We build lift and steering units for a large maker of driverless warehouse trucks, who reopens our price every year.
For these units we need a DC servo motor with a built-in holding brake and a position encoder.

1. **Volume and cost.** 10,000 a year, as a middle-priced product. Parts that wear should be ordinary trade sizes that we can buy from more than one source.
2. **Output.** 1000 W from 48 V: 3.2 N m lasting at 3000 rpm, 9.6 N m for a few seconds to start a load, and 3700 rpm at light load.
3. **Drive.** Our three-phase drive runs from 48 V DC and gives 40 A lasting and 120 A for seconds. The five-way power plug of our harness carries only 30 A lasting.
4. **Brake.** It must hold 3.8 N m when the supply is lost. The drive's brake output gives 24 V and 0.5 A. A braked shaft may turn freely by 1 degree at most.
5. **Position.** 17 bits within one turn, over 5 V and an RS-485 pair.
6. **Shaft loads.** 392 N across the shaft at the middle of the key, and 147 N along it, either way.
7. **Mounting.** 80 mm square flange, pilot 70 h7 and 3 mm high, four 6 mm holes on a 90 mm circle on the diagonals. The M5 screws go in from the motor's side. The shaft is 19 h6 and ends 35 mm from the face, with a 6 x 6 x 25 key and an M5 thread in its tip.
8. **Size and mass.** At most 175 mm behind the mounting face and 4 kg. The body stays within the 80 mm square, labels aside. Lead outlets may stand up to 20 mm over one side only.
9. **Surroundings.** IP65 for the motor; the plugs sit in a dry bay. Air up to 40 °C. Our mounting plate carries off 2 W for each degree.
10. **Leads.** Three flying leads, for power, brake and encoder. A tug on a lead must not reach its joints.

---

**What the truck asks of the shaft**

3.2 N m at 314 rad/s is 1005 W, so the rating is consistent. The side load acts 22.5 mm in front of the mounting face. With bearings centred 13 and 135.5 mm behind the face, the front one carries 392 x 158 / 122.5 = 506 N and the rear one 114 N. The plate sheds 2 W/K, so every 2 W of loss heats the housing by one degree. Heat limits the lasting torque, not strength.

**A winding between a 30 A plug and a 48 V supply**

I choose twelve teeth and ten poles. Twelve teeth with eight poles would also work, but its winding factor is 0.866 against 0.933, which costs 8% more current.

Each tooth carries 16 turns of 1.25 mm wire. Two neighbours are in series, and two such pairs in parallel make a phase. This gives 8.5 V per 1000 rpm, or 31.5 V at 3700 rpm. A 48 V supply offers 48 / 1.41 = 34 V. With 18 turns the motor would need 35.4 V. With 13 turns the rated current would rise from 24.5 to 30.2 A, over the plug's limit.

The torque constant is 1.73 x 8.5 / 104.7 = 0.14 N m/A, so 24.5 A gives 3.4 N m. Each wire carries 12.3 A in 1.23 mm², or 10 A/mm². Copper loss is 3 x 24.5² x 0.0365 = 66 W cold, and about 93 W hot. With iron and friction I estimate 120 W, which puts the housing at 40 + 120 / 2 = 100 °C and the winding near 125 °C.

**A star of teeth, wound from outside**

A normal closed stator is wound by a needle through narrow slot mouths, and the needle's path stays empty of copper. Twelve separate teeth wind easily, but the roundness of the bore then hangs on twelve joints. I split the core in two instead: a star whose teeth are joined at the bore by 0.5 mm bridges, and a yoke ring pressed over the tips after winding. The bridges leak a little flux, no more than saturates them.

Both parts are 0.5 mm electrical steel, 110 sheets each. At 1.1 million of each a year, progressive dies are the obvious process. The strip's own varnish bonds the stacks. A moulded insulator at each end and 0.2 mm aramid paper in the slots keep the wire off the steel. A heavy copper circuit board joins the coils, which saves hand wiring.

**Magnets that cog less**

Ten poles and twelve teeth cog 60 times a turn, once every 6 degrees. Two rows of magnets, offset by 3 degrees, cancel the main part. One lamination serves both rows: its tab sits half the offset from a pole, and the rear stack is turned over.

At 3700 rpm a 6.1 g magnet pulls outward with 0.0061 x 0.0215 x 387² = 20 N. A 0.25 mm glass band bears that alone, at 10 x 20 / 6.28 / 6.9 mm² = 4.6 N/mm² against hundreds, and keeps in any chips. The air gap is (48 - 47.1) / 2 = 0.45 mm, so seats and spigots must centre the rotor within 0.1 mm.

**Where the brake goes**

Behind the rear bearing, the brake would be easy to reach. The shaft would then overhang by some 30 mm more, with the encoder's magnet at its end. I put the brake between stator and rear bearing, where the housing already covers it. The price is that a new brake means pulling the rear bearing.

Six springs press an armature on a friction disc with 272 N. Two faces at a mean radius of 25.8 mm and a friction of 0.40 hold 2 x 0.40 x 272 x 0.0258 = 5.6 N m. The brake still holds 3.8 N m at a friction of 0.27. The coil takes 10 W, or 0.42 A. Its pull depends on the 0.12 mm gap, so spacers and armature are ground and the disc is faced.

**One bearing fixes the length**

The 19 mm shaft end leads to a 20 mm bore, and the 6204 is the common size. Its rating of about 13 kN is far above 506 N. It is locked both ways, by a collar and a circlip on the shaft and by a lip and a circlip in the flange. The 6202 behind floats, and a wave washer pushes it forward with 60 N. Two fixed bearings would fight each other as the aluminium warms.

**One extrusion between castings**

A cast pot would save a joint at the flange, but 1.5 degrees of draft over 121 mm is 3.2 mm a side, more than the 2 mm wall. An extruded 6063 housing has no draft, and the four screw ports come with the section. Its corner grooves let the mounting screws in from behind, with 0.9 mm beside an 8.5 mm head. Since the diagonals are taken, the assembly screws sit 13.5 degrees to either side.

Flange, rear plate and encoder cover are die-cast A380, turned at their seats and joint faces. The yoke is shrunk into the housing with 0.1 mm. Heat takes back more than half of that, so a set screw in a notch backs it up.

**Reading the angle beside a brake**

An optical disc reads finer but dislikes dust and grease. A two-pole magnet on the shaft's end and a sensing chip 1 mm away tolerate both. An aluminium holder keeps the magnet off the steel shaft. A microcontroller beside the chip reads it, and a transceiver drives the RS-485 pair.

**Keeping water out and leads in**

A lip seal runs on the shaft, and three O-rings sit on the spigots, squeezed 20%. The power and brake outlets stand on collars that squeeze their 2 mm gaskets to 1.6 mm. Each lead passes a squeezed rubber bush. Behind the bushes of the power and brake leads, a rib and a jaw bite 0.5 mm into the jacket all round. The encoder lead's clamp has a cone inside, which shuts two half rings on the jacket with the same bite.

**Built up on the rotor**

The finished rotor takes the front bearing with the flange round it. The housing with its stator is lowered over the magnets on a guide. The brake is turned onto its splined hub by hand, the rear bearing is pressed on by its inner ring, and plate, encoder and cover follow. The encoder can be serviced by loosening its lead's clamp and drawing the cover back along the lead, though a new board has to be soldered on.

**Check against the brief**

1. Volume and cost: the processes suit 10,000 a year. Trade sizes: met for bearings (6204, 6202), seal (20 x 47 x 7) and O-rings (1.5 mm cord), missed for the brake's friction disc, which is made for this motor. The brake must be laid out again round a disc that two makers stock, and its torque, current and free play worked out anew. Price: not costed, which needs quotes before release.
2. Output: to be tested. With hot magnets 24.5 A gives an estimated 3.1 N m, so 3.2 takes about 25 A. Peak torque fades above roughly 2400 rpm: at 3000 rpm and 76 A the winding needs about 41 V, and 34 V is there. 3700 rpm needs a supply above 45 V.
3. Drive: met, with about 25 A of 40 A lasting and about 76 A of 120 A for seconds. Plug: met for lasting current, 25 A of 30 A; its maker must still confirm the 76 A.
4. Brake: current met, 0.42 A of 0.5 A. Holding torque works out at 5.6 N m, to be tested with a new and a worn lining. Free play is about 0.8 degrees by the fits, to be tested.
5. Position: resolution met, as the chip gives 21 bits for the 17 asked; 5 V met, as all three chips run on it; accuracy to be tested. RS-485: missed so far. The sensor can't drive the pair by itself, so the board carries a microcontroller and an RS-485 transceiver, both rated for 125 °C. The microcontroller's program still has to be written, and for that we need the message format of the drive.
6. Shaft loads: met. The front bearing takes 506 N across and, with the wave washer, 147 + 60 = 207 N along. Together they count as 0.7 kN, which gives (13 / 0.7)³ = 6400 million turns, or 35,000 hours at 3000 rpm. The shaft's 19 mm groove sees at most 392 x 35.5 / 673 = 21 N/mm², tripled by the notch; C45 bears about 250. Grease life at 105 °C, with the brake's coil on, is to be tested.
7. Mounting: met, with an 80 mm flange, pilot 70 h7 x 3, four 6 mm holes on 90 mm, 0.9 mm beside the screw heads, shaft 19 h6 x 35, key 6 x 6 x 25 and M5 in the tip.
8. Size: met, 80 mm square and 157 mm of 175 long, with outlets 17.2 mm of 20 over one side. Mass is estimated at 3.5 kg of 4, to be weighed.
9. IP65 and temperatures: to be tested. The brake outlet lies across the wet joint of housing and rear plate, so a wall round its wires presses the gasket on the housing alone. The released brake's coil adds up to 10 W, which is 5 °C on top of the estimated 100 °C. NBR would be past its lasting limit there, so the seals are FKM, which costs more. A small plug and socket rated for 105 °C would have no margin on the encoder board, so its lead is soldered on. The housing would also burn a hand, and the 80 mm square leaves no room for a guard, so the truck needs a perforated one. There is no temperature sensor, so the drive needs a current limit, at 25 A lasting and 76 A for a few seconds. The buyer has yet to agree to both, and the mounting instructions have yet to be written.
10. Leads: to be tested. A squeezed bush alone would be a weak hold, so all three jackets are also bitten 0.5 mm deep, the encoder lead's by the half rings in its clamp.

**A motor the drive can't read yet**

The stock brake disc under 1 is not yet in the model that follows, and the encoder's program under 5 is not yet written. Both hold up its release.

design.py (build123d, millimetres) builds the pieces and their assembly, and ends with product, the parts list, where each made piece names the folder of its shop programs. Its other words: bodies: what moves as one, the first standing still; joins: how the copies of a body hold; joints: a tree, each at 0 in the pose drawn; after: joints that move first; stops: copies that meet at the end of a range; springs: their two ends; cables: drawn only; order: each copy with the way it comes from, and how far; show: about six seconds of the product at work; in_place: wound, tied or threaded where it sits; carries: the load of its use; yearly: how many are made in a year; spec: the ratings, loads, sizes and flows of such a product; drives: what moves each axis; tools: tool points with their payload; tolerances: datums, sizes and fits that matter, by piece. Part 1 of 3:

FILE: design.py
"""80 mm frame, 1000 W, 48 V servo motor with holding brake and 17-bit magnetic encoder.

Pieces on the shaft's axis are drawn with z along it, from the mounting face to the rear, and y up.
"""
import math
from functools import cache

from build123d import *


# ---- Outside
FRAME = 80
HALF = FRAME / 2
GROOVE_WALL, GROOVE_R = 26, 7.5  # corner grooves, which clear the mounting screws
EDGE_R, COVER_EDGE_R, FLANGE_R = 4, 3, 6
FLANGE_T, HOUSING_END, PLATE_END, COVER_END, BOSS_END = 8, 129, 135, 155, 157
BOSS_D, BOSS_TOP_D, BOSS_BLEND = 64, 60, 2
PILOT_D, PILOT_H = 70, 3
MOUNT_PCD, MOUNT_D, MOUNT_SINK = 90, 6, 7.5
TIE_PCD, TIE_ANGLE, COVER_ANGLE = 84, 58.5, 31.5  # two pinwheels of four screws
RELIEF_SIDE, RELIEF_FLOOR, RELIEF_R = 16.5, 30.4, 5  # room for the rear screw heads
NOTCH_W, NOTCH_DEEP = 9.6, 5  # room for the front screw heads
TIE_SEAT, TIE_ROOM, COVER_SEAT = 132, 137, 139
TIE_THREAD, COVER_WASHER_T = 12, 1
STOCK, DRAFT, CORE_DRAFT, ROOT_R = 0.5, 1.5, 3, 0.8  # die castings: machining stock, outer and inner draft, inside corners
COVER_DRAFT, COVER_WALL = 1.1, 2.5
LOBE_PCD, LOBE_ANGLE, LOBE_D = 79, 60, 5.4
CLEAR = {2.5: 2.9, 3: 3.4, 4: 4.5}  # clearance holes
TAP_DRILL = {2.5: 2.05, 3: 2.5, 4: 3.3, 5: 4.2}
PITCH = {2.5: 0.45, 3: 0.5, 4: 0.7, 5: 0.8}

# ---- Spigots and seals
FRONT_BORE, STATOR_BORE, COVER_BORE = 75, 76, 69
SPIGOT_H, SPIGOT_PLAY, LEAD_IN = 4.5, 0.03, 0.5
CORD, RING_GROOVE_W, RING_GROOVE_DEEP, RING_LAND = 1.5, 2, 1.2, 1  # O-rings, squeezed 20%
SEAL_D, SEAL_W = 47, 7  # DIN 3760 lip seal
SEAL_TRACK = 19.95  # within the seal's 20 h11, and under the front bearing's bore, which passes over it untouched

# ---- Bearings
FRONT_BEARING, FRONT_Z = (20, 47, 14), 6  # 6204, fixed
REAR_BEARING, REAR_Z = (15, 35, 11), 130  # 6202, floating
FRONT_SEAT = FRONT_BEARING[1] + 0.02  # 47 G6: retaining compound fills the play
REAR_SEAT, CREEP_GROOVE = REAR_BEARING[1] + 0.016, 37.5  # 35 G6: the ring slides, and an O-ring keeps it from creeping round
SUPPORT_D, SUPPORT_T = 21, 1.5  # DIN 988 support ring: the shoulder that the 6202 asks for
FRONT_END, REAR_END = FRONT_Z + FRONT_BEARING[2], REAR_Z + REAR_BEARING[2]
FRONT_BOSS_D, FRONT_BOSS_END, FLANGE_LIP_D, FLANGE_FLOOR, FLANGE_FLOOR_RISE, FLANGE_POCKET_D = 54, 25, 40, 0.5, 2, 68
BORE_CLIP_D, BORE_CLIP_T, BORE_CLIP_SLOT = 49.5, 1.75, 1.85  # DIN 472, 47
CREEP_Z = (REAR_Z + REAR_END) / 2
WAVE_OD, WAVE_ID, WAVE_T, WAVE_H = 34.6, 29, 0.4, 1.7
REAR_FLOOR = REAR_END + WAVE_H
REAR_BOSS_D, REAR_BOSS_END, REAR_LIP_D = 42, REAR_FLOOR + 2, 24
WEB_END, WEB_D = 133, 63.6

# ---- Shaft
SHAFT_D, SHAFT_OUT, SHAFT_END = 19, 35, REAR_END + 0.5
COLLAR_D, ROTOR_BORE, ROTOR_PRESS, NECK_D, HUB_BORE, HUB_PLAY = 26, 22, 0.03, 21, 17, 0.02
CORE_KEYWAY_W, CORE_KEYWAY_FLOOR, CORE_KEY_PLAY = 5, 9.9, 0.1  # it takes the rotor laminations' tabs
UNDERCUT_W, UNDERCUT_DEEP = 1.1, 0.3
BEARING_PRESS = 0.006  # middle of the k5 band
KEY_W, KEY_L, KEY_DEEP, KEY_GRIP = 6, 25, 3.5, 0.03
HUB_KEY_W, HUB_KEY_L, HUB_KEY_DEEP, HUB_KEYWAY, HUB_KEY_PLAY = 5, 10, 3, 2.3, 0.02  # DIN 6885 A
FRONT_CLIP = dict(groove=19, t=1.2, slot=1.3, lug=4, back=2.6, hole=2)  # DIN 471, 20
HUB_CLIP = dict(groove=16.2, t=1, slot=1.1, lug=3.8, back=2.3, hole=1.7)  # DIN 471, 17
END_THREAD, END_DRILL, END_SINK = 10, 13.5, 6.4  # M5 in both ends
HOLDER_PILOT_D, HOLDER_PILOT_H = 8, 2

# ---- Stator
TEETH, TOOTH_ANGLE = 12, 15
TOOTH_TURNS = [TOOTH_ANGLE + 360 * i / TEETH for i in range(TEETH)]
LAM_T, LAMS, STACK_Z = 0.5, 110, 32
STACK = LAM_T * LAMS
STACK_END = STACK_Z + STACK
GAP_D, SHRINK_FIT = 48, 0.1  # 0.04 of the fit is left with the housing at 100 C
LOCK_X, LOCK_Z, LOCK_W, LOCK_L, LOCK_PROUD = -9.8, 78, 3.1, 5, 0.6  # set screw in a notch behind one tooth: it clocks the stack and backs the fit up
# The core is in two parts: a star of teeth, wound from outside through its open slots, and a yoke ring that is pressed over the teeth's tips.
TOOTH_W, SHOE_BACK, TOOTH_TIP, BRIDGE_T, BRIDGE_W = 6.4, 25, 35.3, 0.5, 3.5
YOKE_BORE, TIP_PLAY, TIP_PRESS = 69.4, 0.04, 0.01
LINER_T, COIL_OUTER = 0.2, 33.1  # aramid paper
COIL_INNER = SHOE_BACK + LINER_T
SADDLE_H, SADDLE_R, CHEEK_H, CHEEK_T, CHEEK_W, LEG_L, LEG_PLAY = 1.2, 1, 5.6, 1.1, 8.4, 3, 0.05  # tooth insulator
# Layers of 6, 5 and 5 turns fill 45% of the slot: 10 A/mm2 at 24.5 A, 8.5 V per 1000 rpm, 0.073 ohm and 0.28 mH at the plug.
# At 1000 W on a 2 W/K mounting plate in air of 40 C the housing reaches 100 C and the winding 125 C.
TURNS, WIRE_D, COIL_BUILD, COIL_GAP, TAIL_R = 16, 1.25, 3.6, 0.25, (27.5, 31.1)
RING_OD, RING_ID, BOARD_T, TAIL_HOLE = 74.4, 49.6, 1.6, 1.55  # connection ring
RING_Z = STACK_END + CHEEK_H
PHASE_PADS, PHASE_HOLE = {"U": (-4, 26.8), "V": (0, 26.8), "W": (4, 26.8)}, 2
TERMINAL_D, TERMINAL_L, TERMINAL_H, TERMINAL_PIN = 3.2, 4.5, 1.7, 1.7  # their barrels point at the housing's slot

# ---- Rotor
POLES, SKEW = 10, 3
CORE_D, RIB_W, RIB_H = 40.6, 0.9, 0.6
MAGNET_T, MAGNET_EDGE, MAGNET_ARC, MAGNET_L = 3, 1.2, 33, 27.3
BAND_T = 0.25
BALANCE_D, BALANCE_BORE, BALANCE_T, BALANCE_PCD, BALANCE_HOLE = 44, ROTOR_BORE - 0.02, 3, 33, 3

# ---- Brake
# The springs press with 272 N, which holds 3.8 N m down to a friction of 0.27.
# At 120 C and 21.6 V the coil pulls 460 N across the new gap, and still lifts the armature across 0.22.
BRAKE_D, BRAKE_BORE, BRAKE_L, BRAKE_PLAY = 68, 23, 19, 0.15
COIL_ID, COIL_OD, COIL_DEEP, BOBBIN_WALL, BOBBIN_PLAY, WRAP_T, POTTING_T, GATE_FLAT = 36, 52, 15, 1, 0.2, 0.3, 1.2, 0.3
BOBBIN_H = COIL_DEEP - POTTING_T
LEAD_SLOT_W, LEAD_SLOT_TURN, EAR_PLAY, START_SLIT = 6, 8, 0.3, 1.2  # the coil's leads slide down a slot in the outer pole
AIR_GAP, ARMATURE_T, COUNTER_T, DISC_T = 0.12, 3.8, 2.8, 4.5  # spacers and armature are ground and the disc is faced: the gap holds 0.03
POLE_Z = HOUSING_END - BRAKE_L
ARMATURE_Z = POLE_Z - AIR_GAP - ARMATURE_T
DISC_Z = ARMATURE_Z - DISC_T
COUNTER_Z = DISC_Z - COUNTER_T
SPACER_PCD, SPACER_D, SPACER_BORE, SPACER_L = 62, 5, 3.2, POLE_Z - DISC_Z
ARMATURE_D, ARMATURE_BORE, ARMATURE_NOTCH = 70, 25, 5.15
COUNTER_D, COUNTER_BORE, SINK_D = 72, 38, 6.72
DISC_D, LINING_ID, LINING_STEP = 56, 47, 0.5
BRAKE_PCD, BRAKE_MOUNT_ANGLE, BRAKE_THREAD, BRAKE_DRILL = 57, 30, 7.5, 9.5
SPRINGS, SPRING_PCD, SPRING_ANGLE = 6, 60, 15
SPRING_D, SPRING_WIRE, SPRING_COILS, SPRING_FREE = 5, 0.9, 7, 14.4
POCKET_D, POCKET_DEEP = 5.3, 11
SPRING_L = POCKET_DEEP + AIR_GAP
SPLINES, SPLINE_ROOT, SPLINE_TIP, SPLINE_PLAY = 18, 26.5, 30, 0.04
HUB_Z, HUB_L, HUB_LEAD_IN = 93, 12, 0.8
BRAKE_WIRE_D, BRAKE_WIRE_X, BRAKE_WIRE_Z, BRAKE_WIRE_HOLE, SLEEVE = 1, -5, 122, 3.8, (4, 3, 4.5)

# ---- Encoder
HOLDER_D, HOLDER_H, HOLDER_FLATS, HOLDER_FLAT_H, HOLDER_STUD, HOLDER_NECK = 14, 6, 12, 3, 8.5, 3.8
SENSE_D, SENSE_T, SENSE_CUP = 8, 2.5, 8.1
BOARD_W, BOARD_R, POST_PCD, POST_D, POST_H = 42, 5, 47, 6, 5
BRACKET_T, BRACKET_BORE, POST_THREAD, POST_DRILL = 1.8, 20, 7, 9
PEGS, PEG_D = [(17.5, -3), (-17.5, 6)], 2  # unevenly set: the board fits one way only
BOARD_Z = REAR_BOSS_END + POST_H
CORES_Y = 18  # the lead's four cores are soldered to the board here

# ---- Outlets
GASKET_T, GASKET_FITTED = 2, 1.6
BOX_COLLAR, WEDGE_COLLAR, COLLAR_PLAY = 6.6, 5.2, 0.2  # they stand on the housing and set the gaskets' squeeze
BOX_W, BOX_H, BOX_R, BOX_Z, BOX_WALL, BOX_BEVEL = 41, 15.3, 4.5, 82.5, 2.2, 1.2
BOX_SCREWS, BOX_SEAT, BOX_RECESS_R, BOX_POST_R = 31.5, 13.1, 3.8, 5.6
POWER_SLOT, SLOT_LINING, POWER_SLOT_Z = (18, 6), 1.2, RING_Z + BOARD_T + TERMINAL_H
PHASE_BEND, SPLICE_D, SPLICE_L, SPLICES = 8, 4.8, 8, [(-3, 5.6), (0, 10), (3, 5.6)]  # bend radius; U, V and W across and up in the box
EARTH_AT, EARTH_TURN, LUG_T = (13.5, 88.5), 127, 0.8  # on a spot that is left unpainted
WEDGE_W, WEDGE_L, WEDGE_H, WEDGE_Z, WEDGE_WALL = 33, 22, 11.3, 123, 2
WEDGE_TOP_W, WEDGE_TOP_L, WEDGE_HEEL, WEDGE_SCREWS, WEDGE_SEAT, WEDGE_POCKET = 15.4, 13, 4.2, 23.8, 3, 6.4
WIRE_ROOM_W, WIRE_ROOM_R, WIRE_ROOM_WALL, JOINT_MARGIN = 14, 2, 1.5, 0.5  # the walled room for the brake's wires inside the wedge
PAD_W, PAD_L, PAD_TILT, PAD_Y, PAD_Z, PAD_BACK = 24, 12.4, 15, 44.2, 145.6, 20
CLAMP_T, CLAMP_SCREWS, CLAMP_THREAD, CLAMP_DRILL = 5, 17, 6, 8
POWER_LEAD, POWER_CORE, THIN_LEAD, JACKET_IN = 8, 2.6, 5.5, 7.5
POWER_BUSH, BRAKE_BUSH, BUSH_SQUEEZE = 11.6, 8.6, 0.2  # widths of the outlets' arches
POWER_GRIP_Y, BRAKE_GRIP_Y, GRIP_T, GRIP_BITE = 13.6, 4.9, 2, 0.5  # cord grips: a rib and a jaw bite each jacket all round
JAW_SIDE, JAW_WING, JAW_LIP, JAW_PLAY = 1.1, 1.8, 1, 0.25
JAW_CONE, JAW_SPLIT, CONE_PLAY = 14, 0.1, 0.05  # the encoder lead's grip: two half rings in a cone
GLAND_D, GLAND_DEEP, GLAND_HOLE, GLAND_CORE, GLAND_THROUGH = 9, 4, 6, 7.4, 13
LABEL_T, RATING_LABEL, RATING_Z = 0.15, (50, 29.5), 68.5
WARNING_W, WARNING_FOOT, WARNING_HEAD, WARNING_R, STICKER_D, STICKER_Y = 39, -10.5, 5, 8.7, 10.5, -18.3

# ---- Plugs
NUT_D, NUT_L, BARREL_D, BARREL_L, CAP_D, CAP_L = 27, 13, 22.5, 39, 28, 8.5
COLLAR_AT = 42
CAP_AT = NUT_L + BARREL_L

MOTOR = Location((0, 0, HALF), (90, 0, 0))
FLIP = Rot(0, 180, 0)
BOX = Location((0, -BOX_Z, FRAME + GASKET_FITTED))
WEDGE = Location((0, -WEDGE_Z, FRAME + GASKET_FITTED))
PAD = Location((0, PAD_Y, PAD_Z), (-90 - PAD_TILT, 0, 0))
POWER_PLUG = Location((-3.5, -110, 110.3)) * Rot(0, 0, -2.5) * Rot(94.5, 0, 0)
ENCODER_PLUG = Location((12, -31, 106)) * Rot(0, 0, 32) * Rot(99, 0, 0) * Rot(0, 0, 65)
BRAKE_PLUG = Location((-6, -65, 104.8)) * Rot(0, 0, 9) * Rot(90, 0, 0)
FOOT = (Align.CENTER, Align.CENTER, Align.MIN)


def tan(degrees):
    return math.tan(math.radians(degrees))


def polar(r, degrees):
    return r * math.cos(math.radians(degrees)), r * math.sin(math.radians(degrees))


def circle_of(d, count, start=0):
    return [polar(d / 2, start + 360 * i / count) for i in range(count)]


def square_of(side):
    return circle_of(side * math.sqrt(2), 4, 45)


def shape(points, plane=Plane.XZ):
    """A closed outline; on the XZ plane it is a half section (r, z) to revolve. A third number rounds that corner."""
    with BuildSketch(plane) as outline:
        with BuildLine():
            Polyline(*[p[:2] for p in points], close=True)
        make_face()
        for x, y, radius in [p for p in points if len(p) == 3]:
            fillet(outline.vertices().sort_by_distance((x, y, 0))[0], radius)
    return outline.sketch


def cone(d, z0, z1, draft=0, at=(0, 0)):
    """A round of diameter d at z0 that narrows toward z1 by its draft."""
    high, base = abs(z1 - z0), Plane((*at, z0), x_dir=(1, 0, 0), z_dir=(0, 0, z1 - z0))
    return Solid.make_cone(d / 2, d / 2 - high * tan(draft), high, base) if draft else Solid.make_cylinder(d / 2, high, base)


def rounds_at(builder, z):
    """The full circles on the level z."""
    return [e for e in builder.edges().filter_by(GeomType.CIRCLE) if e.is_closed and abs(e.arc_center.Z - z) < 0.01]


def tapped(size, thread, drill):
    """A blind tapped hole from z = 0 down, with the drill's point."""
    core = TAP_DRILL[size] / 2
    with BuildPart() as hole:
        revolve(shape([(0, 0), (size / 2, 0), (size / 2, -thread), (core, -thread), (core, -drill), (0, -drill - 0.6 * core)]), Axis.Z)
    return hole.part


def spigot(bore, root, way):
    """Half section of a spigot with its O-ring groove, from the root to the tip."""
    r, floor = (bore - SPIGOT_PLAY) / 2, bore / 2 - RING_GROOVE_DEEP
    steps = [(r, 0), (r, RING_LAND), (floor, RING_LAND), (floor, RING_LAND + RING_GROOVE_W), (r, RING_LAND + RING_GROOVE_W),
             (r, SPIGOT_H - LEAD_IN), (r - LEAD_IN, SPIGOT_H)]
    return [(x, root + way * z) for x, z in steps]


def frame_outline(edge_r):
    with BuildSketch() as outline:
        Rectangle(FRAME, FRAME)
        with GridLocations(FRAME, FRAME, 2, 2):
            RectangleRounded(2 * (HALF - GROOVE_WALL), 2 * (HALF - GROOVE_WALL), GROOVE_R, mode=Mode.SUBTRACT)
        fillet([v for v in outline.vertices() if max(abs(v.X), abs(v.Y)) > HALF - 0.1], edge_r)
    return outline.sketch


def reliefs(for_ties, z0, z1):
    """Room for one pinwheel of screw heads: its floor lies at z0 and it opens toward z1."""
    size = 16
    middle = (RELIEF_SIDE + size / 2, RELIEF_FLOOR + size / 2)
    with BuildPart() as rooms:
        with BuildSketch(Plane.XY.offset(z0)):
            with PolarLocations(0, 4):
                with Locations(middle if for_ties else middle[::-1]):
                    RectangleRounded(size, size, RELIEF_R)
        extrude(amount=z1 - z0, taper=-(CORE_DRAFT if for_ties else DRAFT))
    return rooms.part


# ---------------------------------------------------------------- Frame
@cache
def flange_casting():
    parting, front, pilot, lip = FLANGE_T + STOCK, -STOCK, -PILOT_H - STOCK, SEAL_W - PILOT_H + 1
    rim_end, boss_end, seat = FLANGE_T + SPIGOT_H + STOCK, FRONT_BOSS_END + STOCK, FRONT_BEARING[1] / 2
    with BuildPart() as casting:
        with BuildSketch(Plane.XY.offset(parting)):
            RectangleRounded(FRAME, FRAME, FLANGE_R)
        extrude(amount=front - parting, taper=DRAFT)
        add([cone(PILOT_D + 2.4 * STOCK, front, pilot, CORE_DRAFT), cone(FRONT_BORE + 2.4 * STOCK, parting, rim_end, CORE_DRAFT)])
        fillet([e for z in (front, parting) for e in rounds_at(casting, z)], ROOT_R)
        add(cone(FRONT_BOSS_D + 4, rim_end, boss_end))
        with BuildPart(mode=Mode.SUBTRACT) as pocket:  # ribbed pocket round the bearing boss
            high = boss_end - FLANGE_FLOOR
            revolve(shape([(FRONT_BOSS_D / 2 + high * tan(DRAFT), FLANGE_FLOOR), (FLANGE_POCKET_D / 2, FLANGE_FLOOR + FLANGE_FLOOR_RISE),
                           (FLANGE_POCKET_D / 2 + high * tan(CORE_DRAFT), boss_end), (FRONT_BOSS_D / 2, boss_end)]), Axis.Z)
            with BuildSketch(Plane.XY.offset(FLANGE_FLOOR)):
                with PolarLocations(FLANGE_POCKET_D / 2 - 4, 8, 22.5):
                    Rectangle(12, 3)
            extrude(amount=FLANGE_T - FLANGE_FLOOR, taper=CORE_DRAFT, mode=Mode.SUBTRACT)
            fillet([e for e in pocket.edges() if e.center().Z < FLANGE_T - 1 and e.bounding_box().max.Z < FLANGE_T + 0.1], ROOT_R)
        revolve(shape([(0, pilot), (SEAL_D / 2 - 0.4, pilot), (SEAL_D / 2 - 0.8, lip - 1 - STOCK, 0.6), (FLANGE_LIP_D / 2 - 0.4, lip - 1 - STOCK),
                       (FLANGE_LIP_D / 2 - 0.5, lip), (FLANGE_LIP_D / 2 - 0.4, FRONT_Z + STOCK), (seat - 1.1, FRONT_Z + STOCK, 0.8),
                       (seat - 0.3, boss_end), (0, boss_end)]), Axis.Z, mode=Mode.SUBTRACT)
        for at in circle_of(MOUNT_PCD, 4, 45):
            add(cone(MOUNT_D - 1.4, parting, front, -CORE_DRAFT, at), mode=Mode.SUBTRACT)
        x, y = polar(TIE_PCD / 2, TIE_ANGLE)
        with BuildSketch(Plane.XY.offset(NOTCH_DEEP)):
            with PolarLocations(0, 4):
                with Locations((x, y + NOTCH_W / 2)):
                    SlotCenterToCenter(NOTCH_W, NOTCH_W - 0.6, rotation=90)
        extrude(amount=pilot - NOTCH_DEEP, taper=-CORE_DRAFT, mode=Mode.SUBTRACT)
    return casting.part


def flange_front():
    """Turned outline of the pilot and the mounting face."""
    return [(PILOT_D / 2 - LEAD_IN, -PILOT_H), (PILOT_D / 2, LEAD_IN - PILOT_H), (PILOT_D / 2, 0)]


def seal_bore():
    floor = SEAL_W - PILOT_H
    return [(SEAL_D / 2 + 0.3, -PILOT_H), (SEAL_D / 2, 0.8 - PILOT_H), (SEAL_D / 2, floor), (FLANGE_LIP_D / 2, floor), (FLANGE_LIP_D / 2, FRONT_Z)]


def front_bearing_bore():
    r = FRONT_SEAT / 2
    return [(r + LEAD_IN, FRONT_BOSS_END), (r, FRONT_BOSS_END - LEAD_IN), (r, FRONT_Z), (FLANGE_LIP_D / 2, FRONT_Z)]


def make_front_flange():
    with BuildPart() as flange:
        add(flange_casting())
        rim = spigot(FRONT_BORE, FLANGE_T, 1)
        revolve(shape([(0, -FRAME), (FRAME, -FRAME), (FRAME, 0), *flange_front()[::-1], *seal_bore(), (0, FRONT_Z)]), Axis.Z, mode=Mode.SUBTRACT)
        revolve(shape([(0, FRONT_Z), *front_bearing_bore()[-2::-1], (FRONT_BOSS_D / 2 + 2, FRONT_BOSS_END), (FRONT_BOSS_D / 2 + 2, rim[-1][1]),
                       *rim[::-1], (FRAME, FLANGE_T), (FRAME, FRAME), (0, FRAME)]), Axis.Z, mode=Mode.SUBTRACT)
        add(cone(BORE_CLIP_D, FRONT_END, FRONT_END + BORE_CLIP_SLOT), mode=Mode.SUBTRACT)
        with Locations(*[Location((x, y, 0), (180, 0, 0)) for x, y in circle_of(MOUNT_PCD, 4, 45)]):
            CounterSinkHole(MOUNT_D / 2, MOUNT_SINK / 2, counter_sink_angle=90)
        with Locations(*circle_of(TIE_PCD, 4, TIE_ANGLE)):
            Hole(CLEAR[4] / 2)
    return flange.part


def housing_bore():
    """Half section of the bore, from the rear; the stator stops on the step."""
    return [(STATOR_BORE / 2 + 0.4, HOUSING_END), (STATOR_BORE / 2, HOUSING_END - 0.9), (STATOR_BORE / 2, STACK_Z), (FRONT_BORE / 2, STACK_Z),
            (FRONT_BORE / 2, FLANGE_T + 0.9), (FRONT_BORE / 2 + 0.4, FLANGE_T)]


def housing_taps():
    """Size and place (x, z) of the tapped holes in the top face."""
    return [*[(2.5, x, BOX_Z + z) for x, z in square_of(BOX_SCREWS)], (3, *EARTH_AT), (3, LOCK_X, LOCK_Z),
            *[(2.5, side * WEDGE_SCREWS / 2, BRAKE_WIRE_Z) for side in (-1, 1)]]


def make_stator_housing():
    top = Plane((0, HALF, 0), x_dir=(1, 0, 0), z_dir=(0, -1, 0))
    with BuildPart() as housing:
        extrude(Pos(0, 0, FLANGE_T) * frame_outline(EDGE_R), HOUSING_END - FLANGE_T)
        revolve(shape([(0, HOUSING_END), *housing_bore(), (0, FLANGE_T)]), Axis.Z, mode=Mode.SUBTRACT)
        for at in circle_of(TIE_PCD, 4, TIE_ANGLE):  # extruded screw ports, tapped at both ends
            add(cone(TAP_DRILL[4], FLANGE_T, HOUSING_END, at=at), mode=Mode.SUBTRACT)
            add(cone(4, FLANGE_T, FLANGE_T + TIE_THREAD, at=at), mode=Mode.SUBTRACT)
            add(cone(4, HOUSING_END - TIE_THREAD, HOUSING_END, at=at), mode=Mode.SUBTRACT)
        with BuildSketch(top):
            for size, x, z in housing_taps():
                with Locations((x, z)):
                    Circle(size / 2)
            with Locations((0, POWER_SLOT_Z)):
                SlotOverall(*POWER_SLOT)
            with Locations((BRAKE_WIRE_X, BRAKE_WIRE_Z)):
                Circle(BRAKE_WIRE_HOLE / 2)
        extrude(amount=10, mode=Mode.SUBTRACT)
    return housing.part


@cache
def plate_casting():
    parting, back, rim = HOUSING_END - STOCK, PLATE_END + STOCK, HOUSING_END - SPIGOT_H - STOCK
    boss_end, seat = REAR_BOSS_END + STOCK, REAR_BEARING[1] / 2
    with BuildPart() as casting:
        extrude(Pos(0, 0, parting) * frame_outline(EDGE_R), back - parting, taper=DRAFT)
        add(reliefs(True, TIE_SEAT, back), mode=Mode.SUBTRACT)
        revolve(shape([(STATOR_BORE / 2 + 0.7, parting), (STATOR_BORE / 2 + 0.4, rim), (BRAKE_D / 2 - 0.3, rim), (BRAKE_D / 2 - 0.6, parting)]), Axis.Z)
        add(cone(COVER_BORE + 2.4 * STOCK, back, PLATE_END + SPIGOT_H + STOCK, CORE_DRAFT))
        fillet(rounds_at(casting, back), ROOT_R)
        add(cone(REAR_BOSS_D + 4, WEB_END, boss_end))
        revolve(shape([(REAR_BOSS_D / 2 + (boss_end - WEB_END) * tan(2), WEB_END, 1), (WEB_D / 2, WEB_END, 0.5),
                       (WEB_D / 2 + (boss_end - WEB_END) * tan(CORE_DRAFT), boss_end), (REAR_BOSS_D / 2, boss_end)]), Axis.Z, mode=Mode.SUBTRACT)
        with BuildSketch(Plane.XY.offset(WEB_END)):  # lugs for the encoder's screws
            with PolarLocations(POST_PCD / 2 - 2, 4, 45):
                SlotCenterToCenter(4, POST_D + 1)
        extrude(amount=boss_end - WEB_END, taper=2)
        revolve(shape([(0, parting), (seat - 0.3, parting), (seat - 0.95, REAR_FLOOR - STOCK, 0.8), (REAR_LIP_D / 2 - 0.4, REAR_FLOOR - STOCK),
                       (REAR_LIP_D / 2 - 0.7, boss_end), (0, boss_end)]), Axis.Z, mode=Mode.SUBTRACT)
    return casting.part


def plate_bore():
    """Half section of the brake's register and the bearing seat, from the motor side."""
    register, seat, mouth = (BRAKE_D + BRAKE_PLAY) / 2, REAR_SEAT / 2, HOUSING_END - SPIGOT_H
    return [(register + 0.8, mouth), (register, mouth + 0.8), (register, HOUSING_END),
            (seat + 0.4, HOUSING_END), (seat, HOUSING_END + 0.4), (seat, REAR_FLOOR), (REAR_LIP_D / 2, REAR_FLOOR), (REAR_LIP_D / 2, REAR_BOSS_END)]


def make_rear_plate():
    with BuildPart() as plate:
        add(plate_casting())
        rim = spigot(COVER_BORE, PLATE_END, 1)
        revolve(shape([(0, 0), (FRAME, 0), (FRAME, HOUSING_END), *spigot(STATOR_BORE, HOUSING_END, -1), *plate_bore(), (0, REAR_BOSS_END)]), Axis.Z, mode=Mode.SUBTRACT)
        revolve(shape([(0, REAR_BOSS_END), (WEB_D / 2 - 2, REAR_BOSS_END), (WEB_D / 2 - 2, rim[-1][1]), *rim[::-1], (FRAME, PLATE_END),
                       (FRAME, COVER_END), (0, COVER_END)]), Axis.Z, mode=Mode.SUBTRACT)
        add(cone(CREEP_GROOVE, CREEP_Z - RING_GROOVE_W / 2, CREEP_Z + RING_GROOVE_W / 2), mode=Mode.SUBTRACT)
        for d, places in ((CLEAR[4], circle_of(TIE_PCD, 4, TIE_ANGLE)), (3, circle_of(TIE_PCD, 4, COVER_ANGLE)), (CLEAR[3], circle_of(BRAKE_PCD, 3, BRAKE_MOUNT_ANGLE))):
            for at in places:
                add(cone(d, HOUSING_END, PLATE_END, at=at), mode=Mode.SUBTRACT)
        with Locations(*[(x, y, REAR_BOSS_END) for x, y in circle_of(POST_PCD, 4, 45)]):
            add(tapped(2.5, POST_THREAD, POST_DRILL), mode=Mode.SUBTRACT)
    return plate.part


def cover_room():
    """The hollow of the cover as cast."""
    r, mouth, ceiling = COVER_BORE / 2 - STOCK, PLATE_END - STOCK, COVER_END - COVER_WALL
    with BuildPart() as room:
        revolve(shape([(0, mouth), (r, mouth), (r - (ceiling - mouth) * tan(2.5), ceiling, 1.2), (BOSS_D / 2 - 1, ceiling),
                       (BOSS_TOP_D / 2 - 1, BOSS_END - COVER_WALL, 1.5), (0, BOSS_END - COVER_WALL)]), Axis.Z)
        for place in circle_of(LOBE_PCD, 4, LOBE_ANGLE):  # cores that keep the corner lobes thin
            add(cone(LOBE_D, mouth, ceiling, 2.5, place))
    return room.part


def encoder_pad():
    """The outlet pad on the cover: its top leans forward, its back slopes down to the rear edge."""
    front, back = [(PAD * Pos(0, side * PAD_L / 2, 0)).position for side in (1, -1)]
    foot = HALF - 1
    with BuildPart() as pad:
        extrude(shape([(foot, front.Z - (front.Y - foot) * tan(CORE_DRAFT)), (front.Y, front.Z), (back.Y, back.Z),
                       (foot, back.Z + (back.Y - foot) * tan(PAD_BACK))], Plane.YZ), PAD_W, both=True)
        top = PAD_W / 2 - (back.Y - HALF) * tan(2)
        extrude(shape([(-PAD_W / 2, foot), (PAD_W / 2, foot), (top, back.Y + 1), (-top, back.Y + 1)], Plane.XY.offset(PAD_Z)), PAD_L, both=True, mode=Mode.INTERSECT)
    return pad.part


def lead_core():
    """The pin that cores the pad for the encoder lead."""
    return Location((0, PAD_Y + 2, PAD_Z + 0.7), (-90, 0, 0)) * cone(GLAND_CORE, 0, -GLAND_THROUGH - 2, 2.5)


@cache
def cover_casting():
    parting = PLATE_END - STOCK
    with BuildPart() as casting:
        extrude(Pos(0, 0, parting) * frame_outline(COVER_EDGE_R), COVER_END - parting, taper=COVER_DRAFT)
        add(cone(BOSS_D, COVER_END, BOSS_END, 45))
        fillet([*rounds_at(casting, COVER_END), *rounds_at(casting, BOSS_END)], BOSS_BLEND)
        add(reliefs(False, COVER_SEAT, COVER_END), mode=Mode.SUBTRACT)
        add(reliefs(True, TIE_ROOM, parting), mode=Mode.SUBTRACT)
        add(encoder_pad())
        fillet(casting.edges(Select.NEW), ROOT_R)
        add([cover_room(), lead_core()], mode=Mode.SUBTRACT)
    return casting.part


def cover_bore():
    r, end = COVER_BORE / 2, PLATE_END + SPIGOT_H + 0.5
    return [(r + 0.4, PLATE_END), (r, PLATE_END + 0.9), (r, end), (r - 1.2, end + 1.2)]


def make_encoder_cover():
    with BuildPart() as cover:
        add(cover_casting())
        revolve(shape([(0, 0), (FRAME, 0), (FRAME, PLATE_END), *cover_bore(), (0, cover_bore()[-1][1])]), Axis.Z, mode=Mode.SUBTRACT)
        for at in circle_of(TIE_PCD, 4, COVER_ANGLE):
            add(cone(CLEAR[3], PLATE_END, COVER_SEAT, at=at), mode=Mode.SUBTRACT)
        add(PAD * cone(GLAND_D, -GLAND_DEEP, 1), mode=Mode.SUBTRACT)
        add(PAD * cone(GLAND_HOLE, -GLAND_THROUGH, 0), mode=Mode.SUBTRACT)
        for side in (-1, 1):
            add(PAD * Pos(side * CLAMP_SCREWS / 2, 0, 0) * tapped(2.5, CLAMP_THREAD, CLAMP_DRILL), mode=Mode.SUBTRACT)
    return cover.part


# ---------------------------------------------------------------- Stator
def in_slot(along, across):
    """A place beside a tooth, seen from the middle of the next slot, which lies on the x axis."""
    p = Vector(along, across).rotate(Axis.Z, -180 / TEETH)
    return p.X, p.Y


def both_sides(side):
    return [*side, *[(x, -y) for x, y in side[::-1]]]


def slot_outline():
    """One winding slot: open to the outside, and shut at the bore by a bridge that is thin enough to saturate."""
    root = in_slot(SHOE_BACK, TOOTH_W / 2)
    shoe = root[0] + (abs(root[1]) - BRIDGE_W / 2) * tan(180 / TEETH)
    return both_sides([(GAP_D / 2 + BRIDGE_T, -BRIDGE_W / 2), (shoe, -BRIDGE_W / 2), root, in_slot(TOOTH_TIP + 1.2, TOOTH_W / 2)])


def star_outline():
    """The polygon that the teeth's tips lie on."""
    tip = [Vector(TOOTH_TIP, side * (TOOTH_W / 2 + 1)) for side in (-1, 1)]
    return [tuple(p.rotate(Axis.Z, turn))[:2] for turn in TOOTH_TURNS for p in tip]


def make_stator_lamination():
    with BuildPart() as lamination:
        with BuildSketch():
            Polygon(*star_outline(), align=None)
            Circle(GAP_D / 2, mode=Mode.SUBTRACT)
            with PolarLocations(0, TEETH, TOOTH_ANGLE + 180 / TEETH):
                Polygon(*slot_outline(), align=None, mode=Mode.SUBTRACT)
        extrude(amount=LAM_T)
    return lamination.part


def lock_notch():
    floor, mouth = HALF + LOCK_PROUD - LOCK_L, STATOR_BORE / 2 - 0.3
    return [(LOCK_X - LOCK_W / 2, floor), (LOCK_X + LOCK_W / 2, floor), (LOCK_X + LOCK_W / 2, mouth), (LOCK_X - LOCK_W / 2, mouth)]


def yoke_bore():
    """The yoke's bore, with a seat for each tooth's tip."""
    with BuildSketch() as bore:
        Circle(YOKE_BORE / 2)
        with PolarLocations(TOOTH_TIP - TIP_PRESS, TEETH, TOOTH_ANGLE):
            Rectangle(TOOTH_W, TOOTH_W + TIP_PLAY, align=(Align.MAX, Align.CENTER))
    return bore.sketch


def make_yoke_lamination():
    with BuildPart() as lamination:
        with BuildSketch():
            Circle((STATOR_BORE + SHRINK_FIT) / 2)
            add(yoke_bore(), mode=Mode.SUBTRACT)
            Polygon(*lock_notch(), align=None, mode=Mode.SUBTRACT)
        extrude(amount=LAM_T)
    return lamination.part


def make_tooth_insulator():
    """One for each end of the star, on z = 0: an inner wall, and on each tooth a saddle and an outer cheek, whose legs straddle the tooth."""
    flank, leg_in, outside = TOOTH_W / 2 + LEG_PLAY, COIL_OUTER + LINER_T, COIL_OUTER + CHEEK_T
    with BuildPart() as arm:
        with BuildSketch():
            with Locations((COIL_OUTER + CHEEK_T / 2, 0)):
                Rectangle(CHEEK_T, CHEEK_W)
        extrude(amount=CHEEK_H, taper=1)
        with BuildSketch():
            Polygon((leg_in, flank), (outside, flank), (outside, CHEEK_W / 2), (leg_in, CHEEK_W / 2), align=None)
            mirror(about=Plane.XZ)
        extrude(amount=-LEG_L, taper=0.6)
        with BuildSketch(Plane.YZ.offset(COIL_INNER - CHEEK_T / 2)) as saddle:
            Trapezoid(TOOTH_W + 2 * LINER_T, SADDLE_H, 88, align=(Align.CENTER, Align.MIN))
            fillet(saddle.vertices().group_by(Axis.Y)[-1], SADDLE_R)
        extrude(amount=COIL_OUTER - COIL_INNER + CHEEK_T)
    with BuildPart() as insulator:
        for apothem, draft, mode in ((COIL_INNER, 1, Mode.ADD), (COIL_INNER - CHEEK_T, -1, Mode.SUBTRACT)):
            with BuildSketch():
                RegularPolygon(apothem, TEETH, major_radius=False, rotation=180 / TEETH)
            extrude(amount=CHEEK_H, taper=draft, mode=mode)
        with PolarLocations(0, TEETH):
            add(arm.part)
    return insulator.part


def make_slot_liner():
    """It lines one slot; its two flaps stand open while the coils are wound, and are then folded over them."""
    with BuildPart() as liner:
        with BuildSketch():
            for inset, mode in ((0, Mode.ADD), (LINER_T, Mode.SUBTRACT)):
                floor, top, flank = SHOE_BACK + inset, COIL_OUTER + LINER_T - inset, TOOTH_W / 2 + inset
                low, high = [(x / math.cos(math.pi / TEETH), 0) for x in (floor, top)]
                a, b, c, d = both_sides([in_slot(floor, flank), in_slot(top, flank)])
                Polygon(low, a, b, high, c, d, align=None, mode=mode)
        extrude(amount=STACK)
    return liner.part


def make_stator_coil():
    """Three layers round one tooth, drawn as one body about the stack's middle; two tails rise to the connection ring."""
    eye = (TOOTH_W + 2 * LINER_T, STACK + 2 * SADDLE_H)
    with BuildPart() as coil:
        with BuildSketch(Plane.YZ.offset(COIL_INNER)):
            RectangleRounded(eye[0] + 2 * COIL_BUILD, eye[1] + 2 * COIL_BUILD, SADDLE_R + COIL_BUILD)
            RectangleRounded(*eye, SADDLE_R, mode=Mode.SUBTRACT)
        extrude(amount=COIL_OUTER - COIL_INNER)
        sector = both_sides([(x, COIL_GAP - x * tan(180 / TEETH)) for x in (GAP_D / 2, TOOTH_TIP)])
        extrude(shape(sector, Plane.XY), STACK, both=True, mode=Mode.INTERSECT)
        for r in TAIL_R:
            add(cone(WIRE_D, eye[1] / 2 + 1, STACK / 2 + CHEEK_H + BOARD_T + 0.6, at=(r, 0)))
    return coil.part


def make_phase_terminal():
    """Its pin goes through the connection ring, whose face is z = 0, and its crimp barrel lies along y."""
    with BuildPart() as terminal:
        with BuildSketch(Plane.XZ.offset(TERMINAL_PIN / 2)):
            with Locations((0, TERMINAL_H)):
                Circle(TERMINAL_D / 2)
            Rectangle(PHASE_HOLE + 0.4, TERMINAL_H, align=(Align.CENTER, Align.MIN))
        extrude(amount=-TERMINAL_L - TERMINAL_PIN / 2)
        add(Location((0, 0, TERMINAL_H), (-90, 0, 0)) * cone(POWER_CORE, 1, TERMINAL_L), mode=Mode.SUBTRACT)
        add(cone(TERMINAL_PIN - 0.1, 0, -BOARD_T - 0.3))
    return terminal.part


def make_connection_ring():
    with BuildPart() as ring:
        with BuildSketch():
            Circle(RING_OD / 2)
            Circle(RING_ID / 2, mode=Mode.SUBTRACT)
            for r in TAIL_R:
                with PolarLocations(r, TEETH, TOOTH_ANGLE):
                    Circle(TAIL_HOLE / 2, mode=Mode.SUBTRACT)
            with Locations(*PHASE_PADS.values()):
                Circle(PHASE_HOLE / 2, mode=Mode.SUBTRACT)
        extrude(amount=BOARD_T)
    return ring.part


# ---------------------------------------------------------------- Rotor
def shaft_seats():
    """The ground seats: diameter, from, to."""
    return {"output": (SHAFT_D, -SHAFT_OUT, -PILOT_H - 1.5), "seal": (SEAL_TRACK, -PILOT_H - 1.5, FRONT_Z - FRONT_CLIP["slot"]),
            "front": (FRONT_BEARING[0] + BEARING_PRESS, FRONT_Z, FRONT_END),
            "rotor": (ROTOR_BORE + ROTOR_PRESS, STACK_Z - BALANCE_T, STACK_END + BALANCE_T + 2),
            "hub": (HUB_BORE - HUB_PLAY, HUB_Z, REAR_Z - SUPPORT_T), "rear": (REAR_BEARING[0] + BEARING_PRESS, REAR_Z - SUPPORT_T, SHAFT_END)}


def shaft_outline(stock=0):
    """Half sections of the shaft's front and rear part, each from its end to the collar."""
    (out, a, b), (track, _, track_end), (front, front_start, c), (rotor, d, e), (hub, f, g), (rear, _, h) = [
        (size / 2, z0, z1) for size, z0, z1 in shaft_seats().values()]

    def lead_in(r, z, seat, run, start=0):
        """A cone from the radius r at z up to a seat, which it reaches after run; grinding stock makes it longer."""
        slope = run / (seat - r)
        return [(r + start, z + slope * start), (seat + stock, z + run + slope * stock)]

    return ([*lead_in(out - 0.5, a, out, 0.5), *lead_in(out, b, track, 1.4, stock), (track + stock, track_end),
             (front + stock, front_start), (front + stock, c), (COLLAR_D / 2 - 0.3, c), (COLLAR_D / 2, c + 0.3), (COLLAR_D / 2, d)],
            [*lead_in(rear - 0.4, h, rear, -0.4), (rear + stock, g), *lead_in(hub - 0.3, g, hub, -0.3), (hub + stock, f), (NECK_D / 2, f),
             *lead_in(NECK_D / 2, e, rotor, -1.5), (rotor + stock, d), (COLLAR_D / 2, d)])


def shaft_grooves():
    """Circlip grooves and grinding undercuts: floor diameter, from, to."""
    seats = shaft_seats()
    undercuts = [(round(seats[name][0]) - 2 * UNDERCUT_DEEP, seats[name][1], seats[name][1] + UNDERCUT_W) for name in ("rotor", "hub", "rear")]
    return [(FRONT_CLIP["groove"], FRONT_Z - FRONT_CLIP["slot"], FRONT_Z), (FRONT_BEARING[0] - 2 * UNDERCUT_DEEP, FRONT_END - UNDERCUT_W, FRONT_END),
            (HUB_CLIP["groove"], HUB_Z + HUB_L, HUB_Z + HUB_L + HUB_CLIP["slot"]), *undercuts]


def make_shaft():
    front, rear = shaft_outline()
    with BuildPart() as shaft:
        revolve(shape([(0, -SHAFT_OUT), *front, *rear[-2::-1], (0, SHAFT_END)]), Axis.Z)
        for d, z0, z1 in shaft_grooves():
            revolve(shape([(d / 2, z0), (COLLAR_D, z0), (COLLAR_D, z1), (d / 2, z1)]), Axis.Z, mode=Mode.SUBTRACT)
        add(Pos(0, 0, -SHAFT_OUT) * FLIP * tapped(5, END_THREAD, END_DRILL), mode=Mode.SUBTRACT)
        add(cone(END_SINK, -SHAFT_OUT, 2 - SHAFT_OUT, 30), mode=Mode.SUBTRACT)
        add(Pos(0, 0, SHAFT_END) * tapped(5, END_THREAD, END_DRILL), mode=Mode.SUBTRACT)
        add(cone(HOLDER_PILOT_D, SHAFT_END - HOLDER_PILOT_H - 0.5, SHAFT_END), mode=Mode.SUBTRACT)
        add(cone(HOLDER_PILOT_D + 0.8, SHAFT_END, SHAFT_END - 1, 30), mode=Mode.SUBTRACT)
        with BuildSketch(Plane.YZ.offset(SHAFT_D / 2 - KEY_DEEP)):  # open at the tip
            with Locations((0, -SHAFT_OUT)):
                SlotOverall(2 * KEY_L, KEY_W - KEY_GRIP, rotation=90)
        with BuildSketch(Plane.YZ.offset(HUB_BORE / 2 - HUB_KEY_DEEP)):
            with Locations((0, HUB_Z + HUB_L / 2)):
                SlotOverall(HUB_KEY_L, HUB_KEY_W - KEY_GRIP, rotation=90)
        with BuildSketch(Plane.YZ.offset(CORE_KEYWAY_FLOOR)):  # open to the rear
            SlotCenterPoint((0, HUB_Z), (0, STACK_Z), CORE_KEYWAY_W)
        extrude(amount=KEY_W, mode=Mode.SUBTRACT)
    return shaft.part


def rotor_outline():
    with BuildSketch() as outline:
        Circle(CORE_D / 2)
        with PolarLocations(CORE_D / 2, POLES, 180 / POLES - SKEW / 2):  # ribs that locate the magnets
            Rectangle(2 * RIB_H, RIB_W)
    return outline.sketch


def rotor_bore():
    """Its tab clocks each sheet and lies half the skew off a pole, so the rear stack, turned over, is skewed to the front one."""
    with BuildSketch() as bore:
        Circle(ROTOR_BORE / 2)
        with Locations((CORE_KEYWAY_FLOOR + CORE_KEY_PLAY, 0)):
            Rectangle(CORE_KEYWAY_W, CORE_KEYWAY_W - CORE_KEY_PLAY, align=(Align.MIN, Align.CENTER), mode=Mode.SUBTRACT)
    return bore.sketch


def make_rotor_lamination():
    with BuildPart() as lamination:
        extrude(rotor_outline(), LAM_T)
        extrude(rotor_bore(), LAM_T, mode=Mode.SUBTRACT)
    return lamination.part


def make_rotor_magnet():
    r, half = CORE_D / 2, MAGNET_ARC / 2
    with BuildPart() as magnet:
        with BuildSketch():
            with BuildLine():
                ThreePointArc(polar(r, -half), (r, 0), polar(r, half))
                Line(polar(r, half), polar(r + MAGNET_EDGE, half))
                ThreePointArc(polar(r + MAGNET_EDGE, half), (r + MAGNET_T, 0), polar(r + MAGNET_EDGE, -half))
                Line(polar(r + MAGNET_EDGE, -half), polar(r, -half))
            make_face()
        extrude(amount=MAGNET_L)
    return magnet.part


def make_tube(outside, bore, length):
    with BuildPart() as tube:
        Cylinder(outside / 2, length, align=FOOT)
        Hole(bore / 2)
    return tube.part


def make_magnet_band():
    return make_tube(CORE_D + 2 * (MAGNET_T + BAND_T), CORE_D + 2 * MAGNET_T, STACK)


def make_balance_ring():
    with BuildPart() as ring:
        Cylinder(BALANCE_D / 2, BALANCE_T, align=FOOT)
        Hole(BALANCE_BORE / 2)
        add(cone(BALANCE_BORE + 2 * LEAD_IN, 0, 1, 45), mode=Mode.SUBTRACT)
        with PolarLocations(BALANCE_PCD / 2, POLES):  # they take the balancing putty
            Hole(BALANCE_HOLE / 2)
    return ring.part


# ---------------------------------------------------------------- Brake
SPRING_PLACES = circle_of(SPRING_PCD, SPRINGS, SPRING_ANGLE)


def coil_groove():
    """The coil's groove in plan, with the slot for its leads."""
    with BuildSketch() as groove:
        Rectangle(LEAD_SLOT_W, BRAKE_D, rotation=LEAD_SLOT_TURN, align=(Align.CENTER, Align.MIN))
        Circle(BRAKE_D / 2, mode=Mode.INTERSECT)
        Circle(COIL_OD / 2)
        Circle(COIL_ID / 2, mode=Mode.SUBTRACT)
    return groove.sketch


def brake_body_blank():
    """As pressed, with the pole faces on z = 0."""
    with BuildPart() as blank:
        revolve(shape([(BRAKE_BORE / 2, 0), (BRAKE_D / 2, 0), (BRAKE_D / 2, BRAKE_L - 0.5), (BRAKE_D / 2 - 0.2, BRAKE_L - 0.5), (BRAKE_D / 2 - 0.9, BRAKE_L),
                       (BRAKE_BORE / 2, BRAKE_L)]), Axis.Z)
        extrude(coil_groove(), COIL_DEEP, mode=Mode.SUBTRACT)
    return blank.part


def make_brake_body():
    with BuildPart() as body:
        add(brake_body_blank())
        for at in SPRING_PLACES:
            add(cone(POCKET_D, 0, POCKET_DEEP, at=at), mode=Mode.SUBTRACT)
        for x, y in circle_of(SPACER_PCD, 3):
            add(Pos(x, y, 0) * FLIP * tapped(3, BRAKE_THREAD, BRAKE_DRILL), mode=Mode.SUBTRACT)
        for x, y in circle_of(BRAKE_PCD, 3, BRAKE_MOUNT_ANGLE):
            add(Pos(x, y, BRAKE_L) * tapped(3, BRAKE_THREAD, BRAKE_DRILL), mode=Mode.SUBTRACT)
    return body.part


def bobbin_room():
    """Half section of the winding's room between the bobbin's cheeks."""
    root, rim = COIL_ID / 2 + 0.1 + BOBBIN_WALL + 0.15, COIL_OD / 2 - BOBBIN_PLAY
    return [(rim, BOBBIN_H - BOBBIN_WALL), (root, BOBBIN_H - BOBBIN_WALL - 0.2, 0.4), (root, BOBBIN_WALL + 0.2, 0.4), (rim, BOBBIN_WALL)]


def start_slit():
    """The winding's start comes out through the rear cheek in this slit, which also parts the two joints on the ear."""
    return Pos(-START_SLIT / 2, bobbin_room()[1][0] + 0.5, BOBBIN_H - BOBBIN_WALL - 0.3) * Solid.make_box(START_SLIT, BRAKE_D / 4, BOBBIN_WALL + 0.3)


def make_brake_bobbin():
    bore, rim = COIL_ID / 2 + 0.1, COIL_OD / 2 - BOBBIN_PLAY
    with BuildPart() as bobbin:
        revolve(shape([(bore, 0), (bore + BOBBIN_H * tan(0.8), BOBBIN_H), (rim, BOBBIN_H), *bobbin_room(), (rim, 0)]), Axis.Z)
        with BuildSketch(Plane.XY.offset(BOBBIN_H)):  # the ear carries the joints to the leads, and clocks the bobbin in the body's slot
            Polygon(*[(side * (LEAD_SLOT_W / 2 - EAR_PLAY), y) for side, y in ((-1, rim - 1), (1, rim - 1), (1, BRAKE_D / 2 - 1), (-1, BRAKE_D / 2 - 1))], align=None)
        extrude(amount=-BOBBIN_WALL)
        add(start_slit(), mode=Mode.SUBTRACT)
        with Locations((0, GATE_FLAT - rim, 0)):  # the gate's stub stays clear of the brake body
            Box(COIL_ID, 2, BOBBIN_H, align=(Align.CENTER, Align.MAX, Align.MIN), mode=Mode.SUBTRACT)
    return bobbin.part


def make_brake_coil():
    """The winding stops short of the cheeks' rims, which leaves room for a wrap of tape."""
    with BuildPart() as coil:
        revolve(shape(bobbin_room()), Axis.Z)
        add(cone(COIL_OD - 2 * (BOBBIN_PLAY + WRAP_T), 0, BOBBIN_H), mode=Mode.INTERSECT)
    return coil.part


def make_coil_potting():
    """It closes the groove just under the poles, z = 0, and fills the slot round the leads and their joints."""
    rim, sunk = COIL_OD / 2 - BOBBIN_PLAY, 0.2
    with BuildPart() as potting:
        add(Pos(0, 0, sunk) * make_tube(COIL_OD, COIL_ID, POTTING_T - sunk))
        with Locations((0, rim, sunk)):
            Box(LEAD_SLOT_W, BRAKE_D / 2 - sunk - rim, COIL_DEEP - BOBBIN_WALL - sunk, align=(Align.CENTER, Align.MIN, Align.MIN))
        for side in (-1, 1):
            add(Location((side * START_SLIT, 0, BRAKE_WIRE_Z - POLE_Z), (-90, 0, 0)) * cone(BRAKE_WIRE_D, rim, BRAKE_D / 2), mode=Mode.SUBTRACT)
    return potting.part


def make_wire_sleeve():
    return make_tube(*SLEEVE)


def make_brake_spring():
    return make_tube(SPRING_D, SPRING_D - 2 * SPRING_WIRE, SPRING_L)


def make_brake_spacer():
    return make_tube(SPACER_D, SPACER_BORE, SPACER_L)


def armature_outline():
    with BuildSketch() as outline:
        Circle(ARMATURE_D / 2)
        with PolarLocations(SPACER_PCD / 2 + ARMATURE_NOTCH, 3):  # the spacers take the brake's torque in these
            SlotCenterToCenter(2 * ARMATURE_NOTCH, ARMATURE_NOTCH, mode=Mode.SUBTRACT)
        fillet([v for v in outline.vertices() if math.hypot(v.X, v.Y) > ARMATURE_D / 2 - 0.1 and abs(v.Y) > 0.1], 2)
    return outline.sketch


def make_brake_armature():
    with BuildPart() as armature:
        extrude(armature_outline(), ARMATURE_T)
        Hole(ARMATURE_BORE / 2)
    return armature.part


def make_counter_plate():
    with BuildPart() as plate:
        Cylinder(COUNTER_D / 2, COUNTER_T, align=FOOT)
        Hole(COUNTER_BORE / 2)
        with Locations(*[Location((x, y, 0), (180, 0, 0)) for x, y in circle_of(SPACER_PCD, 3)]):
            CounterSinkHole(CLEAR[3] / 2, SINK_D / 2, counter_sink_angle=90)
    return plate.part

def spline_outline(play=0):
    """Straight-flanked splines, 30 degrees a flank."""
    root, tip, step = SPLINE_ROOT / 2 + 2 * play, SPLINE_TIP / 2 + 2 * play, 360 / SPLINES
    return [polar(r, step * (i + part)) for i in range(SPLINES) for r, part in ((root, -0.36), (tip, -0.14), (tip, 0.14), (root, 0.36))]


def hub_lead_in():
    """The teeth's chamfer, which finds the disc."""
    return [(SPLINE_TIP / 2 - HUB_LEAD_IN, HUB_L), (SPLINE_TIP / 2 + 0.3, HUB_L - HUB_LEAD_IN - 0.3)]


def make_brake_hub():
    with BuildPart() as hub:
        with BuildSketch():
            Polygon(*spline_outline(), align=None)
            Circle(HUB_BORE / 2, mode=Mode.SUBTRACT)
            Rectangle(HUB_BORE / 2 + HUB_KEYWAY, HUB_KEY_W + HUB_KEY_PLAY, align=(Align.MIN, Align.CENTER), mode=Mode.SUBTRACT)
        extrude(amount=HUB_L)
        revolve(shape([*hub_lead_in(), (SPLINE_TIP, HUB_L)]), Axis.Z, mode=Mode.SUBTRACT)
    return hub.part


def disc_blank(stock=0):
    """The disc before its splines are cut; stock is left on the lining's faces."""
    rim, lining, low, high = DISC_D / 2, LINING_ID / 2, -stock, DISC_T + stock
    bore = SPLINE_ROOT / 2 - 0.1
    with BuildPart() as disc:
        revolve(shape([(bore, LINING_STEP), (lining - LINING_STEP, LINING_STEP), (lining + stock, low), (rim, low), (rim - DISC_T * tan(1), high), (lining + stock, high),
                       (lining - LINING_STEP, DISC_T - LINING_STEP), (bore - DISC_T * tan(1), DISC_T - LINING_STEP)]), Axis.Z)
    return disc.part


def make_friction_disc():
    with BuildPart() as disc:
        add(disc_blank())
        extrude(shape(spline_outline(SPLINE_PLAY), Plane.XY), DISC_T, dir=(0, 0, 1), mode=Mode.SUBTRACT)
    return disc.part


# ---------------------------------------------------------------- Encoder
def holder_outline():
    """Half section from the stud's tip to the cup's rim; z = 0 seats on the shaft's end."""
    pilot = HOLDER_PILOT_D / 2 - 0.01
    return [(HOLDER_NECK / 2, -HOLDER_STUD), (2.5, 0.6 - HOLDER_STUD), (2.5, -HOLDER_PILOT_H), (pilot - 0.3, -HOLDER_PILOT_H), (pilot, 0.3 - HOLDER_PILOT_H), (pilot, 0),
            (HOLDER_D / 2, 0), (HOLDER_D / 2, HOLDER_H)]


def make_magnet_holder():
    with BuildPart() as holder:
        revolve(shape([(0, -HOLDER_STUD), *holder_outline(), (0, HOLDER_H)]), Axis.Z)
        revolve(shape([(HOLDER_NECK / 2, -HOLDER_PILOT_H), (3, -HOLDER_PILOT_H), (3, -HOLDER_PILOT_H - 1.5), (HOLDER_NECK / 2, -HOLDER_PILOT_H - 1.5)]), Axis.Z, mode=Mode.SUBTRACT)
        add(cone(SENSE_CUP, HOLDER_H - SENSE_T, HOLDER_H), mode=Mode.SUBTRACT)
        with BuildSketch(Plane.XY.offset(HOLDER_H)):  # spanner flats
            with GridLocations(1, HOLDER_FLATS + HOLDER_D, 1, 2):
                Rectangle(HOLDER_D, HOLDER_D)
        extrude(amount=-HOLDER_FLAT_H, mode=Mode.SUBTRACT)
    return holder.part


def make_encoder_bracket():
    with BuildPart() as bracket:
        with BuildSketch():
            RectangleRounded(BOARD_W, BOARD_W, BOARD_R)
            with Locations((0, BOARD_W / 2)):  # room for the lead's cores
                RectangleRounded(12, 14, 2, mode=Mode.SUBTRACT)
        extrude(amount=BRACKET_T, taper=2)
        add(cone(REAR_LIP_D - 0.1, 0, -BRACKET_T, 1))
        add(cone(BRACKET_BORE, 0, BRACKET_T, -2), mode=Mode.SUBTRACT)
        add(cone(BRACKET_BORE, 0, -BRACKET_T, -2), mode=Mode.SUBTRACT)
        for at in circle_of(POST_PCD, 4, 45):
            add(cone(POST_D, BRACKET_T, POST_H, 2, at))
        for at in PEGS:
            add(cone(PEG_D + 1.4, BRACKET_T, POST_H, 2, at))
        fillet([e for e in rounds_at(bracket, BRACKET_T) if e.radius < POST_D], 0.6)
        for at in circle_of(POST_PCD, 4, 45):
            add(cone(CLEAR[2.5], 0, POST_H, -1, at), mode=Mode.SUBTRACT)
        for at, play in zip(PEGS, (0.1, 0.3)):  # the first locates the board, the second only clocks it
            add(cone(PEG_D - play, POST_H, POST_H + BOARD_T, 2, at))
    return bracket.part


def make_encoder_board():
    """Its parts are on top, which faces the magnet."""
    with BuildPart() as board:
        with BuildSketch():
            RectangleRounded(BOARD_W, BOARD_W, BOARD_R)
            with Locations(*circle_of(POST_PCD, 4, 45)):
                Circle(2.7 / 2, mode=Mode.SUBTRACT)
            with Locations(*[(-x, y) for x, y in PEGS]):
                Circle(PEG_D / 2, mode=Mode.SUBTRACT)
        extrude(amount=BOARD_T)
    return board.part


def make_angle_sensor():
    with BuildPart() as chip:  # TSSOP-16
        Box(4.4, 5, 1.2, align=FOOT)
        with GridLocations(5.4, 0.65, 2, 8):
            Box(1, 0.25, 0.5, align=FOOT)
    return chip.part


def make_soic(pins):
    with BuildPart() as chip:
        Box(3.9, 0.625 * pins - 0.1, 1.7, align=FOOT)
        with GridLocations(4.8, 1.27, 2, pins // 2):
            Box(1.2, 0.4, 0.6, align=FOOT)
    return chip.part


# ---------------------------------------------------------------- Outlets
def arch(width, squeeze=0):
    """The opening for a bush, on the XZ plane: a round top on legs that spread by the draft."""
    r, spread = width / 2, math.radians(CORE_DRAFT)
    big = r + squeeze
    x, z = big * math.cos(spread), r + big * math.sin(spread)
    with BuildSketch(Plane.XZ) as outline:
        with BuildLine():
            Polyline((-x, z), (-x - z * tan(CORE_DRAFT), 0), (x + z * tan(CORE_DRAFT), 0), (x, z))
            ThreePointArc((x, z), (0, r + big), (-x, z))
        make_face()
    return outline.sketch


def grip_rib(lead, axis, span, high, draft):
    """The upper half of a cord grip: a rib across an outlet, with a seat for the jacket and a doorway for the jaw."""
    half = lead / 2 + JAW_SIDE + JAW_PLAY
    foot = half + axis * tan(draft)
    with BuildPart() as rib:
        with BuildSketch():
            Rectangle(span, GRIP_T)
        extrude(amount=high, taper=-draft)
        extrude(shape([(-foot, 0), (foot, 0), (half, axis), (-half, axis)]), 2 * GRIP_T, both=True, mode=Mode.SUBTRACT)
        with Locations(Location((0, 0, axis), (90, 0, 0))):
            Hole(lead / 2 - GRIP_BITE)
    return rib.part
